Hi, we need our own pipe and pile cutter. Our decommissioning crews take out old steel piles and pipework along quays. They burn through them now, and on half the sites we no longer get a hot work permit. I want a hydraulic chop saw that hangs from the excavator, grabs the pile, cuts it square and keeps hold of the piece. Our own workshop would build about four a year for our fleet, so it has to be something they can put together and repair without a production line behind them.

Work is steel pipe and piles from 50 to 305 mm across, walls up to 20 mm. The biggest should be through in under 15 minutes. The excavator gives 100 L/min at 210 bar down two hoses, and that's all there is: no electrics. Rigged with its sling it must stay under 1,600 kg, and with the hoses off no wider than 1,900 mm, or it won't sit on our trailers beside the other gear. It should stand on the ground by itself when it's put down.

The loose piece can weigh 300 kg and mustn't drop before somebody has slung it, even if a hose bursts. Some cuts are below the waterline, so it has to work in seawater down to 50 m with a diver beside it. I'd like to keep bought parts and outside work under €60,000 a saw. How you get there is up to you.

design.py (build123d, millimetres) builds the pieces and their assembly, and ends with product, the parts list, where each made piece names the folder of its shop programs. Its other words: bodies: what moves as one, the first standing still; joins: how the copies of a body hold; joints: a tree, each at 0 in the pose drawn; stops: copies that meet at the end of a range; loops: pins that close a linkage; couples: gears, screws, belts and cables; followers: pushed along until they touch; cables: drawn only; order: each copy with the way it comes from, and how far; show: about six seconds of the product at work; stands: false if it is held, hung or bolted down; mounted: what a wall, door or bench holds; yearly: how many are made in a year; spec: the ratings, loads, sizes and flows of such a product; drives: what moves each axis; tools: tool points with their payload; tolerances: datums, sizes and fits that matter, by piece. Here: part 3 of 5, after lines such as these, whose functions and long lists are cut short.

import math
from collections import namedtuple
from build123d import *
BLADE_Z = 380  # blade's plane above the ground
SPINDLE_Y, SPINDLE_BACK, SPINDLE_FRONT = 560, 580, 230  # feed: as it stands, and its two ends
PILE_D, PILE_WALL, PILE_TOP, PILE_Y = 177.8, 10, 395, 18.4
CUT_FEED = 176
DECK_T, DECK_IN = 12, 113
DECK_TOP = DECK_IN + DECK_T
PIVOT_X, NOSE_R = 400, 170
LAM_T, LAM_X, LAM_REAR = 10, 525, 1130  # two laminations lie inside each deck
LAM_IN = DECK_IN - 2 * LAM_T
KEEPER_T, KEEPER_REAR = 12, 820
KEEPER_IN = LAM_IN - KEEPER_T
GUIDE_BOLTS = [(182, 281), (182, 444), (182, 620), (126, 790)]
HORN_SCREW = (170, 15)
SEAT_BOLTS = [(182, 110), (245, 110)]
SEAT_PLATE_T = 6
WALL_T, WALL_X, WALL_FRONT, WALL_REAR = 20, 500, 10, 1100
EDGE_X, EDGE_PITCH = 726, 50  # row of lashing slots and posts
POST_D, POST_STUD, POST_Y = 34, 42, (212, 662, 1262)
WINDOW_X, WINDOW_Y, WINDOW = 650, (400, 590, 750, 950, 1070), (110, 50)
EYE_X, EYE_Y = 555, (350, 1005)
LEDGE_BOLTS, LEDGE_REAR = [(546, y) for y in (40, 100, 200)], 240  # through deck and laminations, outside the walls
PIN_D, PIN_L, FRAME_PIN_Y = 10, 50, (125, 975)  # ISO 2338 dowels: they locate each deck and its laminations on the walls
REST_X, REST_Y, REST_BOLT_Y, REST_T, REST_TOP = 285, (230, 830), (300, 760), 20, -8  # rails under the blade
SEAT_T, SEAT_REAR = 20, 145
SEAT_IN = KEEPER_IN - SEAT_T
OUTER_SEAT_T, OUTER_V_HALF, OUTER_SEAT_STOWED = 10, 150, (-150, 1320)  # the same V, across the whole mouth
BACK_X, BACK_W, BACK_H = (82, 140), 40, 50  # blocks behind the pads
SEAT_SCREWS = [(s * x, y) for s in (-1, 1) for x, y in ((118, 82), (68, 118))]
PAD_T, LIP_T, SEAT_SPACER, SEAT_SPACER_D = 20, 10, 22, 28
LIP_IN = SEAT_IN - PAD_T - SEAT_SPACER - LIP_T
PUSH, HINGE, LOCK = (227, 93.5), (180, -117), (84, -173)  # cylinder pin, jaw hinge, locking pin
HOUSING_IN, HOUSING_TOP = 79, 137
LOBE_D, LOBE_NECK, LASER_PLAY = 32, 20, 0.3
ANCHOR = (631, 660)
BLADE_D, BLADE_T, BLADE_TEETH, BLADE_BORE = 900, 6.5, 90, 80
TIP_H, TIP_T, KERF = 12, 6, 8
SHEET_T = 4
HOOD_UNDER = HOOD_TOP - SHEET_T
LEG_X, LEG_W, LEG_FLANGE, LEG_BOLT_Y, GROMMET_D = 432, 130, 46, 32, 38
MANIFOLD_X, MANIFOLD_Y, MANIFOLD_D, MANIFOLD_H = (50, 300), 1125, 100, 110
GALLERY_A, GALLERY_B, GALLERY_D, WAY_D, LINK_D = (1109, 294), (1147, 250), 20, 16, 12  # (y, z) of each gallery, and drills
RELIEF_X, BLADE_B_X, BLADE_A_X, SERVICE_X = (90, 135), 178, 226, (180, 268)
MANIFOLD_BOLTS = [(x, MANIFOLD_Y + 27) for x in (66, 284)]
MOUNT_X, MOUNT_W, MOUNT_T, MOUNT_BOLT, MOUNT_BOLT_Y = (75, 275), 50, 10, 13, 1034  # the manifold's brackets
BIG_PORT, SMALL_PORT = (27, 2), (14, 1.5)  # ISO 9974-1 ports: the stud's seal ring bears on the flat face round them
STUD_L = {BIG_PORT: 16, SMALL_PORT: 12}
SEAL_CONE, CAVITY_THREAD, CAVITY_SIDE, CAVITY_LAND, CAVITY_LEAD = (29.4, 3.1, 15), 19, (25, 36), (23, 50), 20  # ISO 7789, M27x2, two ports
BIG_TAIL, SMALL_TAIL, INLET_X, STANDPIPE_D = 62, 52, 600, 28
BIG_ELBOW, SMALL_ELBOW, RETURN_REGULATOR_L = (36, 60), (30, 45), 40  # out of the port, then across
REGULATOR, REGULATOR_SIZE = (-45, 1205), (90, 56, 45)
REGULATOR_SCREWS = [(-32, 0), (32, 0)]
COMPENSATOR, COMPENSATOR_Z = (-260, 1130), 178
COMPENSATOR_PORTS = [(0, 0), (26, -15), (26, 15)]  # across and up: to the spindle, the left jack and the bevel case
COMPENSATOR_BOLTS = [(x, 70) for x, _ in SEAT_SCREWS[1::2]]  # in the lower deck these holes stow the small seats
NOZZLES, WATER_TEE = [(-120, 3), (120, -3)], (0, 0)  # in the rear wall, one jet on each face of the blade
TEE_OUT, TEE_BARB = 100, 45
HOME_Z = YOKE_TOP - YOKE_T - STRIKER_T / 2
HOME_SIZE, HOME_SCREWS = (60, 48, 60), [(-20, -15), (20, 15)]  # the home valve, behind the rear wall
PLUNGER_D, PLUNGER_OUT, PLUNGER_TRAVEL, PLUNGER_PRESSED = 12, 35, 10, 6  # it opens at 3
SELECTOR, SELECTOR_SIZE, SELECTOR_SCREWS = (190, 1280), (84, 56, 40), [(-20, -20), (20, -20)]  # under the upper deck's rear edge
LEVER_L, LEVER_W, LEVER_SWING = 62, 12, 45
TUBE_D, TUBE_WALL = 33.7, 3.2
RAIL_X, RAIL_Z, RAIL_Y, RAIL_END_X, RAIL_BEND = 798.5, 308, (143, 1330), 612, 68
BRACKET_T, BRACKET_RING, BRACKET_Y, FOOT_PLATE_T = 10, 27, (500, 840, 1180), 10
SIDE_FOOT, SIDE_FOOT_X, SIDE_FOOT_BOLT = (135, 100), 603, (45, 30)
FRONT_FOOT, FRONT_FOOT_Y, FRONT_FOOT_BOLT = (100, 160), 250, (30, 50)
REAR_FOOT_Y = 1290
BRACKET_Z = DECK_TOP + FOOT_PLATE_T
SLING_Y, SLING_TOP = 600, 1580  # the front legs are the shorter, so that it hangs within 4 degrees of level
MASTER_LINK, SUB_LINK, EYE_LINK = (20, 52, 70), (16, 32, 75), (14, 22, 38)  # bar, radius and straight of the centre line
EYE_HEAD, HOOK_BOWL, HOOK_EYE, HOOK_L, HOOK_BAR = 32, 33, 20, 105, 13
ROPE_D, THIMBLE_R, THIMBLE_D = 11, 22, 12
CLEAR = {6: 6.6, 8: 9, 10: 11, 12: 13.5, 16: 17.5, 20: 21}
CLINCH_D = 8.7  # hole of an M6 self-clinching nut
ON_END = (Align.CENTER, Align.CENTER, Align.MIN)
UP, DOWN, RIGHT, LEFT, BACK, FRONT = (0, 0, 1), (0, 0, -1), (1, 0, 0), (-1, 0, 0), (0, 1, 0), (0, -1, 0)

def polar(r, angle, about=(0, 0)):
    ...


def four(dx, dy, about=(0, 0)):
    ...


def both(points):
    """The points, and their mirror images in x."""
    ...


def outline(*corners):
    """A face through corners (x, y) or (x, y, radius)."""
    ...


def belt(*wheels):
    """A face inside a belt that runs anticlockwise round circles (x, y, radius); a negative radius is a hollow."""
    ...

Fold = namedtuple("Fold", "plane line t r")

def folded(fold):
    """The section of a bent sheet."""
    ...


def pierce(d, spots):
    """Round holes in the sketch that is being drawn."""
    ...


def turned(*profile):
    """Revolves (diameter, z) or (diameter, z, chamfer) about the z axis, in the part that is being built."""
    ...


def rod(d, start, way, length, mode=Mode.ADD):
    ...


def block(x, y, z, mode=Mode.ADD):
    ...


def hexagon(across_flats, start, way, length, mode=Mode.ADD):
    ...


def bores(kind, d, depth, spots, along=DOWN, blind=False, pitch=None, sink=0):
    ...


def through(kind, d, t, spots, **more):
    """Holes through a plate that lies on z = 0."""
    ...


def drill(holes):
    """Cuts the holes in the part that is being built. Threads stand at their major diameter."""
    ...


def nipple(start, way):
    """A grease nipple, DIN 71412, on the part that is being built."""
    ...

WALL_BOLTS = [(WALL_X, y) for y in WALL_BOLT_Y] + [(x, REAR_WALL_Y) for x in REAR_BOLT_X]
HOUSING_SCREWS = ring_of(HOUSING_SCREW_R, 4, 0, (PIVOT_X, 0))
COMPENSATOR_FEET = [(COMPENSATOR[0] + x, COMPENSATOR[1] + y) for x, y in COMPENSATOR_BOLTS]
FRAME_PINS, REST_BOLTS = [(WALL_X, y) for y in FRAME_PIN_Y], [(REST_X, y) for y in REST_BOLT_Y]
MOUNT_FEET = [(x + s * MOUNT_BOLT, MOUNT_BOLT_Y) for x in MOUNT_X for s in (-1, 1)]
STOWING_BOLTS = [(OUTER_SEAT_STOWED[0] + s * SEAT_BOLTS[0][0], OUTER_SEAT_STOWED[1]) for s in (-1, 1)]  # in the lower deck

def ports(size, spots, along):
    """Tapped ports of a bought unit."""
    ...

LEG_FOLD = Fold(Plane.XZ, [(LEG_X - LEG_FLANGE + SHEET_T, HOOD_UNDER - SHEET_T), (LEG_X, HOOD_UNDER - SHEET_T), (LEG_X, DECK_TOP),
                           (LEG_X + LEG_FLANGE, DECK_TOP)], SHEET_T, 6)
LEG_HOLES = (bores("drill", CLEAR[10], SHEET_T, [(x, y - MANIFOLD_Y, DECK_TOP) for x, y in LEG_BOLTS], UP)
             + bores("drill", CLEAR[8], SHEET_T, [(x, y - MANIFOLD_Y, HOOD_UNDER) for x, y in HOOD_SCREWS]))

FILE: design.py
def make_hood_leg():
    with BuildPart() as leg:
        extrude(folded(LEG_FOLD), amount=LEG_W / 2, both=True)
        with BuildSketch(Plane.YZ.offset(LEG_X)):
            with Locations((GALLERY_A[0] - MANIFOLD_Y, GALLERY_A[1]), (MANIFOLD_Y - GALLERY_B[0], GALLERY_B[1])):  # one for each side's standpipe
                Circle(GROMMET_D / 2)
        extrude(amount=SHEET_T, mode=Mode.SUBTRACT)
        drill(LEG_HOLES)
    return leg.part


def make_grommet_half():
    """Two hold a standpipe in the hood's leg against the pull of its hose."""
    rim, lip = GROMMET_D + 6, 3
    with BuildPart() as grommet:
        turned((STANDPIPE_D, -lip), (rim, -lip, 1), (rim, 0), (GROMMET_D, 0), (GROMMET_D, SHEET_T), (rim, SHEET_T), (rim, SHEET_T + lip, 1),
               (STANDPIPE_D, SHEET_T + lip))
        split(bisect_by=Plane.YZ)
    return grommet.part


def make_window_grommet():
    lip = 2.5
    with BuildPart() as grommet:
        for z, grow, height, mode in ((-lip, 7, lip, Mode.ADD), (0, 0, DECK_T, Mode.ADD), (DECK_T, 7, lip, Mode.ADD),
                                      (-lip, -lip, DECK_T + 2 * lip, Mode.SUBTRACT)):
            with BuildSketch(Plane.XY.offset(z)):
                SlotOverall(WINDOW[0] + 2 * grow, WINDOW[1] + 2 * grow)
            extrude(amount=height, mode=mode)
    return grommet.part


MANIFOLD_FRONT, MANIFOLD_REAR, MANIFOLD_UNDER = MANIFOLD_Y - MANIFOLD_D / 2, MANIFOLD_Y + MANIFOLD_D / 2, HOOD_UNDER - MANIFOLD_H
INLET_A, INLET_B = (MANIFOLD_X[1], *GALLERY_A), (MANIFOLD_X[0], *GALLERY_B)
# The valves go in from the rear. The upper row has its noses on gallery A, the lower row on the blade's two ports.
VALVE_SEATS = {name: (x, MANIFOLD_REAR, row[1]) for name, x, row in (
    ("Return relief valve", RELIEF_X[0], GALLERY_A), ("Relief valve", RELIEF_X[1], GALLERY_A), ("Sequence valve", BLADE_A_X, GALLERY_A),
    ("Holding valve", BLADE_A_X, GALLERY_B), ("Check valve", BLADE_B_X, GALLERY_B))}  # gallery B ends in the check valve's side
BLADE_PORTS = [(x, MANIFOLD_FRONT, GALLERY_B[1]) for x in (BLADE_A_X, BLADE_B_X)]
SERVICE_PORTS = [(x, MANIFOLD_REAR, GALLERY_A[1]) for x in SERVICE_X]
# Three links rise from below to the sides of the upper valves: two through gallery B, the third through the holding valve's side.
FEED_RETURN, RELEASE_PORT, FEED_TAP = [(x, GALLERY_B[0], MANIFOLD_UNDER) for x in (*RELIEF_X, BLADE_A_X)]
DRAIN_PORT = (BLADE_B_X, GALLERY_A[0] + 3, MANIFOLD_UNDER)  # meets the blade's outlet, ahead of the check valve
MOUNT_BOLTS = [(x, MANIFOLD_FRONT, GALLERY_B[1]) for x, _ in MOUNT_FEET]


def passage(size, d, depth, spots, along):
    """A port, and the drilling that leads on from it."""
    return bores("drill", d, depth, spots, along, blind=True) + bores("tap", size[0], STUD_L[size] + 2, spots, along, blind=True, pitch=size[1])


TO_GALLERY_A = MANIFOLD_REAR - GALLERY_A[0]
MANIFOLD_HOLES = (passage(BIG_PORT, GALLERY_D, MANIFOLD_X[1] - RELIEF_X[0] + 6, [INLET_A], LEFT)
                  + passage(BIG_PORT, WAY_D, BLADE_B_X - MANIFOLD_X[0], [INLET_B], RIGHT)
                  + passage(BIG_PORT, WAY_D, MANIFOLD_D - CAVITY_LAND[1], BLADE_PORTS, BACK)
                  + passage(SMALL_PORT, 8, TO_GALLERY_A, SERVICE_PORTS, FRONT)
                  + passage(SMALL_PORT, LINK_D, GALLERY_A[1] - MANIFOLD_UNDER, [FEED_RETURN, RELEASE_PORT, FEED_TAP], UP)
                  + passage(SMALL_PORT, 8, GALLERY_B[1] - MANIFOLD_UNDER, [DRAIN_PORT], UP)
                  + bores("drill", WAY_D, TO_GALLERY_A, [at for at in VALVE_SEATS.values() if at[2] == GALLERY_A[1]], FRONT, blind=True)
                  + bores("tap", 10, 15, [(x, y, HOOD_UNDER) for x, y in MANIFOLD_BOLTS], blind=True)
                  + bores("tap", 10, 18, MOUNT_BOLTS, BACK, blind=True))
CAVITY_THREADS = bores("tap", BIG_PORT[0], CAVITY_THREAD, VALVE_SEATS.values(), FRONT, pitch=BIG_PORT[1])
# (diameter, depth) at both ends of the cone for the valve's O-ring, and of the lead-in for its nose seal
CAVITY_CONES = [((SEAL_CONE[0], 0), (SEAL_CONE[0] - 2 * SEAL_CONE[1] * math.tan(math.radians(SEAL_CONE[2])), SEAL_CONE[1])),
                (CAVITY_SIDE, (CAVITY_LAND[0], CAVITY_SIDE[1] + (CAVITY_SIDE[0] - CAVITY_LAND[0]) / 2 / math.tan(math.radians(CAVITY_LEAD))))]


def make_manifold():
    """Each cavity has a seal cone, a thread, a chamber for the valve's side, a lead-in and a reamed land for its nose."""
    (mouth, lead_in), (land, deep) = CAVITY_CONES, CAVITY_LAND
    with BuildPart() as cavity:
        turned((0, 0), *mouth, (BIG_PORT[0], SEAL_CONE[1] + 0.4), (BIG_PORT[0], CAVITY_THREAD), (CAVITY_SIDE[0], CAVITY_THREAD), *lead_in,
               (land, deep), (0, deep + 0.3 * land))
    with BuildPart() as manifold:
        block(MANIFOLD_X, (MANIFOLD_FRONT, MANIFOLD_REAR), (MANIFOLD_UNDER, HOOD_UNDER))
        with Locations(*[Plane(at, z_dir=FRONT) for at in VALVE_SEATS.values()]):
            add(cavity.part, mode=Mode.SUBTRACT)
        drill(MANIFOLD_HOLES)
    return manifold.part


MOUNT_FOLD = Fold(Plane.YZ, [(MOUNT_BOLT_Y - 16, DECK_TOP), (MANIFOLD_FRONT, DECK_TOP), (MANIFOLD_FRONT, GALLERY_B[1] + 18)], MOUNT_T, 2 * MOUNT_T)
MOUNT_HOLES = [h for y, z, way in ((MOUNT_BOLT_Y, DECK_TOP, UP), (MANIFOLD_FRONT, GALLERY_B[1], FRONT))
               for h in bores("drill", CLEAR[10], MOUNT_T, [(x, y, z) for x in (-MOUNT_BOLT, MOUNT_BOLT)], way)]


def make_manifold_bracket():
    """Two carry the manifold on the deck, and take the pull of its hoses."""
    with BuildPart() as mount:
        extrude(folded(MOUNT_FOLD), amount=MOUNT_W / 2, both=True)
        drill(MOUNT_HOLES)
    return mount.part


def stud(size, across_flats):
    """The thread and hexagon of a fitting, which seats on z = 0."""
    rod(size[0], (0, 0, 0), DOWN, STUD_L[size])
    hexagon(across_flats, (0, 0, 0), UP, 0.45 * size[0] + 3)


def hose_tail(size, across_flats, length, tube, ferrule, bore, swivel=None):
    """ferrule: diameter and length; swivel: its nut's flats, start and length."""
    with BuildPart() as tail:
        stud(size, across_flats)
        rod(tube, (0, 0, 0), UP, length)
        rod(ferrule[0], (0, 0, length), DOWN, ferrule[1])
        if swivel:
            hexagon(swivel[0], (0, 0, swivel[1]), UP, swivel[2])
        rod(bore, (0, 0, length), DOWN, length + size[0], Mode.SUBTRACT)
    return tail.part


def make_big_tail():
    """The other end of its hose swivels."""
    return hose_tail(BIG_PORT, 32, BIG_TAIL, 22, (30, 36), 15)


def make_small_tail():
    """A stud coupling, and the hose's swivel nut on it."""
    return hose_tail(SMALL_PORT, 19, SMALL_TAIL, 11, (18, 24), 6, (17, 12, 13))


def inlet(length):
    return hose_tail(BIG_PORT, 32, length, STANDPIPE_D, (34, 60), 15, (36, length - 115, 45))


def make_right_inlet():
    return inlet(INLET_X - MANIFOLD_X[1])


def make_left_inlet():
    return inlet(INLET_X + MANIFOLD_X[0])


def elbow_tail(size, across_flats, out, across, tube, ferrule, bore):
    half = tube / 2 + 3
    with BuildPart() as elbow:
        stud(size, across_flats)
        rod(tube, (0, 0, 0), UP, out)
        block((-half, half), (-half, half), (out - half, out + half))
        rod(tube, (0, 0, out), RIGHT, across)
        rod(ferrule, (across, 0, out), LEFT, 0.6 * across)
        rod(bore, (0, 0, out + bore / 3), DOWN, out + size[0], Mode.SUBTRACT)
        rod(bore - 1, (0, 0, out), RIGHT, across, Mode.SUBTRACT)
    return elbow.part


def make_elbow_tail():
    return elbow_tail(BIG_PORT, 32, *BIG_ELBOW, 22, 30, 15)


def make_small_elbow_tail():
    return elbow_tail(SMALL_PORT, 19, *SMALL_ELBOW, 11, 18, 6)


def cartridge(cap):
    """Its three seals and its insides are left out; cap is the length of its spring chamber and setting screw."""
    land, deep = CAVITY_LAND
    with BuildPart() as valve:
        stud(BIG_PORT, 32)
        rod(land - 4, (0, 0, 0), DOWN, deep - 2)  # the cage, with the side ports
        rod(land - 0.06, (0, 0, 2 - deep), UP, 10)
        if cap:
            rod(BIG_PORT[0], (0, 0, 0), UP, cap - 12)
            hexagon(13, (0, 0, cap), DOWN, 12)
    return valve.part


def make_pressure_valve():
    return cartridge(54)


def make_check_valve():
    return cartridge(0)


RETURN_REGULATOR_HOLES = ports(SMALL_PORT, [(0, 0, RETURN_REGULATOR_L)], DOWN)


def make_return_regulator():
    with BuildPart() as valve:
        stud(SMALL_PORT, 22)
        hexagon(22, (0, 0, 0), UP, RETURN_REGULATOR_L)
        rod(6, (0, 0, RETURN_REGULATOR_L), DOWN, 2 * RETURN_REGULATOR_L, Mode.SUBTRACT)
        drill(RETURN_REGULATOR_HOLES)
    return valve.part


def tapped(mouths):
    return [h for at, way in mouths for h in ports(SMALL_PORT, [at], tuple(-v for v in way))]


# out to each clamp; in; and a third outlet, by which the selector bypasses the valve
HOME_PORTS = [((s * HOME_SIZE[0] / 2, 0, 32), (s, 0, 0)) for s in (1, -1)] + [((s * 14, -s * 9, HOME_SIZE[2]), UP) for s in (1, -1)]
HOME_HOLES = tapped(HOME_PORTS)
COLLAR_D, COLLAR_Z = 18, (5, 11)


def make_home_valve():
    with BuildPart() as valve:
        Box(*HOME_SIZE, align=ON_END)
        chamfer(valve.edges(), 1)
        rod(PLUNGER_D + 0.1, (0, 0, 0), UP, COLLAR_Z[0], Mode.SUBTRACT)
        rod(COLLAR_D + 0.1, (0, 0, COLLAR_Z[0]), UP, COLLAR_Z[1] - COLLAR_Z[0] + PLUNGER_TRAVEL, Mode.SUBTRACT)
        drill(through("drill", CLEAR[8], HOME_SIZE[2], HOME_SCREWS) + HOME_HOLES)
    return valve.part


def make_home_plunger():
    with BuildPart() as plunger:
        turned((0, -PLUNGER_OUT), (PLUNGER_D, -PLUNGER_OUT, 2), (PLUNGER_D, COLLAR_Z[0]), (COLLAR_D, COLLAR_Z[0]), (COLLAR_D, COLLAR_Z[1]),
               (0, COLLAR_Z[1]))
    return plunger.part


SELECTOR_IN = (0, -SELECTOR_SIZE[1] / 2, -SELECTOR_SIZE[2] / 2)
SELECTOR_PORTS = [((-SELECTOR_SIZE[0] / 2, y, SELECTOR_IN[2]), LEFT) for y in (-14, 14)]  # to the home valve, and past it
SELECTOR_HOLES = tapped([(SELECTOR_IN, FRONT), *SELECTOR_PORTS])
STEM_D, STEM_COLLAR_Z, LEVER_Z = 14, (-32, -26), (-54, -48)


def make_selector_valve():
    """It hangs from z = 0; its spring and check valve are inside, and two pins end its lever's swing."""
    under = -SELECTOR_SIZE[2]
    with BuildPart() as valve:
        Box(*SELECTOR_SIZE, align=(Align.CENTER, Align.CENTER, Align.MAX))
        chamfer(valve.edges(), 1)
        for x, y in both([polar(24, 90 - LEVER_SWING - math.degrees(math.asin((LEVER_W / 2 + 3) / 24)))]):
            rod(6, (x, y, under), DOWN, under - LEVER_Z[0])
        rod(STEM_D + 0.1, (0, 0, under), UP, STEM_COLLAR_Z[0] - under, Mode.SUBTRACT)
        rod(STEM_D + 6.1, (0, 0, STEM_COLLAR_Z[0] - 0.05), UP, STEM_COLLAR_Z[1] - STEM_COLLAR_Z[0] + 0.1, Mode.SUBTRACT)
        drill(bores("drill", CLEAR[6], -under, [(x, y, 0) for x, y in SELECTOR_SCREWS]) + SELECTOR_HOLES)
    return valve.part


def make_selector_lever():
    with BuildPart() as lever:
        rod(STEM_D, (0, 0, LEVER_Z[0]), UP, STEM_COLLAR_Z[0] - LEVER_Z[0])
        rod(STEM_D + 6, (0, 0, STEM_COLLAR_Z[0]), UP, STEM_COLLAR_Z[1] - STEM_COLLAR_Z[0])
        block((-LEVER_W / 2, LEVER_W / 2), (0, LEVER_L), LEVER_Z)
    return lever.part


REGULATOR_HOLES = ports(SMALL_PORT, [(-REGULATOR_SIZE[0] / 2, y, REGULATOR_SIZE[2] / 2) for y in (-15, 15)], RIGHT)


def make_feed_regulator():
    length, _, height = REGULATOR_SIZE
    with BuildPart() as valve:
        Box(*REGULATOR_SIZE, align=ON_END)
        chamfer(valve.edges(), 1.5)
        hexagon(24, (length / 2, 0, height / 2), RIGHT, 14)
        rod(20, (length / 2, 0, height / 2), RIGHT, 42)
        drill(through("drill", CLEAR[6], height, REGULATOR_SCREWS) + REGULATOR_HOLES)
    return valve.part


COMPENSATOR_HOLES = ports(SMALL_PORT, [(x, 0, z) for x, z in COMPENSATOR_PORTS], BACK)
COMPENSATOR_FOOT_T = 8


def make_compensator():
    deck = DECK_TOP - COMPENSATOR_Z
    with BuildPart() as body:
        rod(92, (0, 0, 0), BACK, 150)
        chamfer(body.edges().filter_by(GeomType.CIRCLE), 4)
        block((-82, 82), (45, 95), (deck, deck + COMPENSATOR_FOOT_T))
        block((-30, 30), (45, 95), (deck, 0))
        rod(78, (0, 11, 0), BACK, 130, Mode.SUBTRACT)
        drill(bores("drill", CLEAR[10], COMPENSATOR_FOOT_T, [(x, y, deck) for x, y in COMPENSATOR_BOLTS], UP) + COMPENSATOR_HOLES)
    return body.part


def make_water_nozzle():
    with BuildPart() as nozzle:
        stud(SMALL_PORT, 19)
        rod(10, (0, 0, -WALL_T - 12), UP, WALL_T + 42)
        rod(4, (0, 0, -WALL_T - 12), UP, WALL_T + 42, Mode.SUBTRACT)
    return nozzle.part


def make_water_tee():
    with BuildPart() as tee:
        stud(SMALL_PORT, 19)
        rod(20, (0, 0, 0), UP, TEE_OUT + 25)
        rod(10, (-TEE_BARB, 0, TEE_OUT), RIGHT, 2 * TEE_BARB)
        rod(9, (0, 0, TEE_OUT - 10), UP, 40, Mode.SUBTRACT)
        rod(6, (-TEE_BARB, 0, TEE_OUT), RIGHT, 2 * TEE_BARB, Mode.SUBTRACT)
    return tee.part

# ================================================================ guard rails
RAIL_HOLE, RAIL_UP = TUBE_D + LASER_PLAY, RAIL_Z - BRACKET_Z
RAIL_TIP = RAIL_END_X - BRACKET_T / 2


def make_rail():
    with BuildPart() as rail:
        with BuildLine() as path:
            FilletPolyline((RAIL_TIP, RAIL_Y[0]), (RAIL_X, RAIL_Y[0]), (RAIL_X, RAIL_Y[1]), (RAIL_TIP, RAIL_Y[1]), radius=RAIL_BEND)
        with BuildSketch(Plane((RAIL_TIP, RAIL_Y[0], 0), z_dir=RIGHT)):
            Circle(TUBE_D / 2)
            Circle(TUBE_D / 2 - TUBE_WALL, mode=Mode.SUBTRACT)
        sweep(path=path.line)
    return rail.part


def bracket(ring, shackle, *wheels):
    with BuildPart() as plate:
        with BuildSketch():
            add(belt(*wheels))
            pierce(RAIL_HOLE, [ring])
            pierce(14, [shackle])
        extrude(amount=BRACKET_T)
    return plate.part


def make_side_bracket():
    inner, outer, ring, shackle = SIDE_FOOT_X - 58, SIDE_FOOT_X + 58, (RAIL_X, RAIL_UP), (RAIL_X - 10, RAIL_UP - 56)
    return bracket(ring, shackle, (inner, 0, 0), (outer, 0, 0), (RAIL_X - 22, RAIL_UP - 100, -14), (*shackle, 20), (*ring, BRACKET_RING),
                   (inner, 10, 0))


def make_front_bracket():
    ring, shackle = (RAIL_Y[0], RAIL_UP), (FRONT_FOOT_Y - 18, 58)
    return bracket(ring, shackle, (FRONT_FOOT_Y - 66, 0, 0), (FRONT_FOOT_Y + 68, 0, 0), (FRONT_FOOT_Y + 68, 10, 0), (*ring, BRACKET_RING))


def make_rear_bracket():
    ring, shackle = (RAIL_Y[1], RAIL_UP), (REAR_FOOT_Y + 8, 58)
    return bracket(ring, shackle, (REAR_FOOT_Y - 42, 0, 0), (REAR_FOOT_Y + 42, 0, 0), (*ring, BRACKET_RING), (REAR_FOOT_Y - 42, 10, 0))


def foot(size, bolt):
    with BuildPart() as plate:
        with BuildSketch():
            RectangleRounded(*size, 14)
            pierce(CLEAR[12], four(*bolt))
        extrude(amount=FOOT_PLATE_T)
    return plate.part


def make_side_foot():
    return foot(SIDE_FOOT, SIDE_FOOT_BOLT)


def make_front_foot():
    return foot(FRONT_FOOT, FRONT_FOOT_BOLT)


# ================================================================ sling and pile
def link(bar, r, straight):
    """An oval link in the XZ plane, from the centre of its lower bow upward."""
    with BuildPart() as oval:
        with BuildLine(Plane.XZ) as path:
            Line((r, 0), (r, straight))
            ThreePointArc((r, straight), (0, straight + r), (-r, straight))
            Line((-r, straight), (-r, 0))
            ThreePointArc((-r, 0), (0, -r), (r, 0))
        with BuildSketch():
            with Locations((r, 0)):
                Circle(bar / 2)
        sweep(path=path.line)
    return oval.part


def make_master_link():
    return link(*MASTER_LINK)


def make_sub_link():
    return link(*SUB_LINK)


def hanging(start, way, across):
    """A place whose z runs along way, and whose x lies as near to across as it can."""
    way, across = Vector(way).normalized(), Vector(across)
    return Location(Plane(start, x_dir=across - way * across.dot(way), z_dir=way))


# The two right legs; the left ones are their mirror images. Each link lies in the bow of the one above it.
LINK_GAP, SUB_LEAN, LEG_SPREAD = 0.2, 28, 35
MASTER_AT = Vector(0, SLING_Y, SLING_TOP - MASTER_LINK[0] / 2 - MASTER_LINK[1] - MASTER_LINK[2])
SUB_WAY = Vector(math.sin(math.radians(SUB_LEAN)), 0, -math.cos(math.radians(SUB_LEAN)))
SUB_AT = MASTER_AT + SUB_WAY * (MASTER_LINK[1] - (MASTER_LINK[0] + SUB_LINK[0]) / 2 - LINK_GAP + SUB_LINK[1])


def sling_leg(eye_y, side):
    """From its lifting eye to the bow of the sub-link."""
    bow = SUB_WAY * math.cos(math.radians(LEG_SPREAD)) + Vector(side) * math.sin(math.radians(LEG_SPREAD))
    top = SUB_AT + SUB_WAY * SUB_LINK[2] + bow * (SUB_LINK[1] - (SUB_LINK[0] + THIMBLE_D) / 2 - 1.5)
    return top - Vector(EYE_X, eye_y, DECK_TOP + EYE_HEAD)


LEGS = {"Front": sling_leg(EYE_Y[0], FRONT), "Rear": sling_leg(EYE_Y[1], BACK)}
EYE_CROWN = EYE_LINK[2] + 2 * EYE_LINK[1] - 4
HOOK_AT = EYE_CROWN - EYE_LINK[0] / 2 - 10 - LINK_GAP + HOOK_BOWL
ROPE_AT = HOOK_AT + HOOK_L + HOOK_EYE - (HOOK_BAR + THIMBLE_D) / 2 - LINK_GAP
EYE_STUD = 40


def make_lifting_eye(end):
    """Swivel and link; the link leans toward +x, along its sling leg."""
    with BuildPart() as eye:
        turned((0, -EYE_STUD), (20, -EYE_STUD, 2), (20, 0), (48, 0), (48, 12, 2), (38, 12), (38, EYE_HEAD + 2, 6), (0, EYE_HEAD + 2))
        with Locations(Pos(0, 0, EYE_HEAD) * Rot(0, LEGS[end].get_angle(Vector(UP)), 0) * Pos(0, 0, EYE_LINK[1] - 4) * Rot(0, 0, 90)):
            add(link(*EYE_LINK))
    return eye.part


def make_sling_hook():
    """Self-locking hook, shut; in the XZ plane, from the centre of its bowl."""
    with BuildPart() as hook:
        with BuildSketch(Plane.XZ):
            add(belt((0, 0, HOOK_BOWL + 10), (0, HOOK_L - HOOK_EYE - 18, 17)))
            add(belt((0, 0, HOOK_BOWL - 10), (0, 28, 9)), mode=Mode.SUBTRACT)
        extrude(amount=8, both=True)
        fillet(hook.edges().filter_by(Plane.XZ), 7)
        with Locations(Location((0, 0, HOOK_L), (90, 0, 0))):
            Torus(HOOK_EYE, HOOK_BAR / 2)
        rod(12, (0, -11, HOOK_L - HOOK_EYE - 24), BACK, 22)
    return hook.part


THROAT, FERRULE_L = 77, 55


def make_rope_eye():
    """Thimble and ferrule, along z from the crown."""
    with BuildPart() as eye:
        with BuildLine(Plane.XZ) as path:
            bow = CenterArc((0, THIMBLE_R), THIMBLE_R, 165, 210)
            for k in (0, 1):
                Line(bow @ k, bow @ k + (bow % k) * (2 * k - 1) * 56)
        whole = path.wire()
        with BuildSketch(Plane(whole @ 0, z_dir=whole % 0)):
            Circle(THIMBLE_D / 2)
        sweep(path=whole)
        with BuildSketch(Plane.XY.offset(THROAT)):
            SlotOverall(31, 21)
        extrude(amount=FERRULE_L)
        rod(ROPE_D, (0, 0, THROAT + FERRULE_L), DOWN, 40, Mode.SUBTRACT)
    return eye.part


def make_rope(end):
    with BuildPart() as rope:
        start = THROAT + FERRULE_L - 40
        rod(ROPE_D, (0, 0, start), UP, LEGS[end].length - ROPE_AT - 2 * start)
    return rope.part


def make_pile():
    """The work."""
    with BuildPart() as pile:
        turned((PILE_D - 2 * PILE_WALL, 0), (PILE_D, 0), (PILE_D, BLADE_Z + PILE_TOP), (PILE_D - 2 * PILE_WALL, BLADE_Z + PILE_TOP))
        with Locations((0, SPINDLE_Y - CUT_FEED - PILE_Y, BLADE_Z)):
            Cylinder(BLADE_D / 2 + 0.5, KERF + 1, mode=Mode.SUBTRACT)
    return pile.part


# ================================================================ fasteners
FLANGE_BOLT = {6: (10, 6.6, 14.2), 8: (13, 8.1, 18), 10: (15, 9.2, 22.3), 12: (16, 11.5, 26.6), 16: (21, 14.4, 35)}  # DIN 6921: flats, height, flange
SOCKET = {6: 5, 8: 6, 10: 8, 12: 10, 16: 14}
NUT = {8: (13, 6.8), 12: (18, 10.8), 20: (30, 18)}  # ISO 7040, under its nylon ring


def shank(d, length):
    turned((0, -length), (d, -length, 0.6), (d, 0), (0, 0))


def make_flange_bolt(d, length):
    flats, height, flange = FLANGE_BOLT[d]
    with BuildPart() as bolt:
        turned((0, 0), (flange, 0), (flange, 0.15 * d), (flats, 0.35 * d), (0, 0.35 * d))
        hexagon(flats, (0, 0, 0), UP, height)
        shank(d, length)
    return bolt.part


def make_grease_bolt(d, length):
    height = FLANGE_BOLT[d][1]
    with BuildPart() as bolt:
        add(make_flange_bolt(d, length))
        nipple((0, 0, height), UP)
        rod(2, (0, 0, -length), UP, length + height + 13, Mode.SUBTRACT)
    return bolt.part


def make_cap_screw(d, length):
    head = {6: 10, 8: 13, 10: 16, 12: 18, 16: 24}[d]
    with BuildPart() as screw:
        turned((0, 0), (head, 0), (head, d, d / 10), (0, d))
        shank(d, length)
        hexagon(SOCKET[d], (0, 0, d), DOWN, 0.55 * d, Mode.SUBTRACT)
    return screw.part


def make_button_screw(d, length):
    head, height = 1.75 * d, 0.55 * d
    with BuildPart() as screw:
        revolve(Plane.XZ * outline((0, 0), (head / 2, 0), (head / 2, height, 0.8 * height), (0, height)), axis=Axis.Z)
        shank(d, length)
        hexagon(0.62 * d, (0, 0, height), DOWN, 0.35 * d, Mode.SUBTRACT)
    return screw.part


def make_countersunk_screw(d, length):
    with BuildPart() as screw:
        turned((0, -length), (d, -length, 1), (d, -0.62 * d), (2.24 * d, 0), (0, 0))
        hexagon(0.6 * d, (0, 0, 0), DOWN, 0.44 * d, Mode.SUBTRACT)
    return screw.part


def make_set_screw(d, length):
    with BuildPart() as screw:
        shank(d, length)
        hexagon(d / 2, (0, 0, 0), DOWN, d / 2, Mode.SUBTRACT)
    return screw.part


def make_nut(d):
    flats, height = NUT[d]
    with BuildPart() as nut:
        turned((d, 0), (1.2 * flats, 0, 0.1 * flats), (1.2 * flats, height, 0.1 * flats), (d, height))
        hexagon(flats, (0, 0, 0), UP, height, Mode.INTERSECT)
        turned((d, height), (0.94 * flats, height), (0.8 * flats, height + 0.3 * d), (d, height + 0.3 * d))
    return nut.part


def make_clinch_nut():
    with BuildPart() as nut:
        turned((6, -0.9), (CLINCH_D, -0.9), (CLINCH_D, 0), (11, 0), (11, 4), (6, 4))
    return nut.part


def make_spring_pin(d, length, slit):
    """ISO 8752, as it sits in its hole: its wall is a fifth of its diameter, and its slit faces +y."""
    bore = 0.6 * d
    with BuildPart() as roll:
        turned((bore, 0), (d, 0, d / 10), (d, length, d / 10), (bore, length))
        block((-slit / 2, slit / 2), (0, d), (0, length), Mode.SUBTRACT)
    return roll.part


def make_washer():
    with BuildPart() as washer:
        turned((21, 0), (37, 0), (37, 3), (21, 3))
    return washer.part


def make_dowel(d, length):
    with BuildPart() as dowel:
        turned((0, 0), (d, 0, d / 10), (d, length, d / 10), (0, length))
    return dowel.part


# ================================================================ where the copies lie
PLACES, SETS, WAYS = {}, {}, {}  # piece: its places; set: its copies; copy: the way its own z points
MID, FLIP = Pos(0, 0, BLADE_Z), Rot(0, 180, 0)
HALVES = {"upper": MID, "lower": MID * FLIP}  # the lower half of the frame is the upper one turned over,
SIDES = {"right": MID, "left": MID * FLIP}  # and the left arm is the right one turned over
HAND = {"right": 1, "left": -1}
CARRIAGE = MID * Pos(0, SPINDLE_Y)


def put(piece, name, places, base=MID):
    for place in places:
        PLACES.setdefault(piece, []).append(base * place)
        copy = f"{piece}-{len(PLACES[piece])}"
        SETS.setdefault(name, []).append(copy)
        WAYS[copy] = tuple(round(v, 4) + 0 for v in Plane(base * place).z_dir)


def facing(way, spots, across=None):
    return [Location(Plane(spot, x_dir=across, z_dir=way)) for spot in spots]


def level(z, spots=((0, 0),), way=UP):
    return facing(way, [(x, y, z) for x, y in spots], RIGHT)


def pair(z, t):
    """A plate on the right, and the same turned over on the left."""
    return [Pos(0, 0, z), Pos(0, 0, z + t) * FLIP]


def outward(z, spots):
    """Above and below the blade's plane, each facing away from it."""
    return level(z, spots) + level(-z, spots, DOWN)


def mirrored(z, t, spot=(0, 0)):
    """A plate above the blade's plane and its twin below."""
    return [Pos(*spot, z), Pos(*spot, -z - t)]


def world(base, point):
    return tuple(round(v, 3) for v in (base * Pos(*point)).position)


def heading(base, way):
    return tuple(round(v, 4) for v in (base * Pos(*way)).position - base.position)


def push_pin_at(shut):
    return Vector(PIVOT_X, 0) + Vector(*PUSH).rotate(Axis.Z, -shut)


def ram_length(shut):
    return (push_pin_at(shut) - Vector(*ANCHOR)).length


for half, base in HALVES.items():
    put("Deck", f"{half} deck", level(DECK_IN), base)
    put("Lamination", f"{half} outer laminations", pair(DECK_IN - LAM_T, LAM_T), base)
    put("Lamination", f"{half} inner laminations", pair(LAM_IN, LAM_T), base)
    put("Liner stop", f"{half} liner stops", pair(LAM_IN, 2 * LAM_T), base)
    put("Keeper", f"{half} keepers", pair(KEEPER_IN, KEEPER_T), base)
    put("Bolt M12x45", f"{half} guide bolts", level(DECK_TOP, both(GUIDE_BOLTS)), base)
    put("Button screw M8x45", f"{half} guide bolts", level(DECK_TOP, both([HORN_SCREW])), base)
    put("Pivot housing", f"{half} pivot housings", level(0, both([(PIVOT_X, 0)])), base)
    put("Pivot bush", f"{half} pivot bushes", level(0, both([(PIVOT_X, 0)])), base)
    put("Bolt M10x45", f"{half} housing bolts", level(HOUSING_IN, both(HOUSING_SCREWS), DOWN), base)
    put("Seat beam", f"{half} seat beam", level(SEAT_IN), base)
    put("Seat back", f"{half} seat backs", level(SEAT_IN - BACK_H / 2, both([(sum(BACK_X) / 2, SEAT_REAR + BACK_W / 2)])), base)
    put("Seat pad", f"{half} seat pad", level(SEAT_IN - PAD_T), base)
    put("Seat spacer", f"{half} seat spacers", level(LIP_IN + LIP_T, SEAT_SCREWS), base)
    put("Seat lip", f"{half} seat lip", [Pos(0, 0, LIP_IN + LIP_T) * FLIP], base)
    put("Countersunk screw M10x50", f"{half} pad screws", level(KEEPER_IN, SEAT_SCREWS), base)
    put("Countersunk screw M10x20", f"{half} lip screws", level(LIP_IN, SEAT_SCREWS, DOWN), base)
    put("Seat plate", f"{half} seat plates", level(DECK_TOP, both(SEAT_BOLTS[1:])), base)
    put("Bolt M12x70", f"{half} seat bolts", level(DECK_TOP, both(SEAT_BOLTS[:1])), base)
    put("Bolt M12x70", f"{half} seat bolts", level(DECK_TOP + SEAT_PLATE_T, both(SEAT_BOLTS[1:])), base)
    put("Bolt M12x50", f"{half} wall bolts", level(DECK_TOP, both(WALL_BOLTS)), base)
    put("Dowel", f"{half} frame dowels", level(DECK_TOP - PIN_L, both(FRAME_PINS)), base)
    put("Bolt M12x50", f"{half} ledge bolts", level(DECK_TOP, both(LEDGE_BOLTS)), base)
    put("Nut M12", f"{half} ledge nuts", level(LAM_IN, both(LEDGE_BOLTS), DOWN), base)
    put("Washer M20", f"{half} post washers", level(DECK_TOP, both([(EDGE_X, y) for y in POST_Y])), base)
    put("Nut M20", f"{half} post nuts", level(DECK_TOP + 3, both([(EDGE_X, y) for y in POST_Y])), base)

put("Post", "posts", level(0, both([(EDGE_X, y) for y in POST_Y])))
put("Stand", "stands", level(-DECK_TOP, both([(EYE_X, y) for y in EYE_Y])))
put("Nut M20", "stand nuts", level(-DECK_IN, both([(EYE_X, y) for y in EYE_Y])))
put("Blade rest", "blade rests", facing(RIGHT, [(x - REST_T / 2, 0, -LAM_IN) for x in (-REST_X, REST_X)], BACK))
put("Bolt M10x55", "rest bolts", level(-DECK_TOP, both(REST_BOLTS), DOWN))
REAR_WALL = facing(FRONT, [(0, WALL_REAR, 0)], RIGHT)[0]
put("Rear wall", "rear wall", [REAR_WALL])
put("Water nozzle", "water fittings", level(0, NOZZLES, DOWN), MID * REAR_WALL)
put("Water tee", "water fittings", level(0, [WATER_TEE], DOWN), MID * REAR_WALL)
HOME = MID * facing(BACK, [(0, WALL_REAR, HOME_Z)], RIGHT)[0]
put("Home valve", "home valve", level(0), HOME)
put("Home plunger", "home plunger", level(0), HOME)
put("Cap screw M8x75", "home screws", level(HOME_SIZE[2], HOME_SCREWS), HOME)
put("Small hose tail", "home tails", [facing(way, [at])[0] for at, way in HOME_PORTS], HOME)
HUNG = MID * Pos(*SELECTOR, DECK_IN)
put("Selector valve", "selector", level(0), HUNG)
put("Selector lever", "selector lever", level(0), HUNG)
put("Cap screw M6x50", "selector screws", level(-SELECTOR_SIZE[2], SELECTOR_SCREWS, DOWN), HUNG)
put("Small hose tail", "selector tails", [facing(way, [at])[0] for at, way in SELECTOR_PORTS], HUNG)
put("Small elbow tail", "selector elbow", facing(FRONT, [SELECTOR_IN], UP), HUNG)
STOWED = MID * Pos(-COMPENSATOR[0], COMPENSATOR_FEET[0][1] + SEAT_SCREWS[1][1], -DECK_IN) * Rot(0, 0, 180)
put("Small seat", "small seats", level(0) + level(PAD_T), STOWED)
put("Bolt M10x50", "stowing bolts", level(2 * PAD_T, SEAT_SCREWS[1::2]), STOWED)
put("Outer seat", "outer seats", [Pos(OUTER_SEAT_STOWED[0], OUTER_SEAT_STOWED[1] - SEAT_BOLTS[0][1], k * OUTER_SEAT_T - DECK_IN) for k in (0, 1)])
put("Bolt M12x35", "stowing bolts", level(2 * OUTER_SEAT_T - DECK_IN, STOWING_BOLTS))
put("Window grommet", "window grommets", level(DECK_IN, both([(WINDOW_X, WINDOW_Y[-1])])))

ARMS, BARRELS = {}, {}
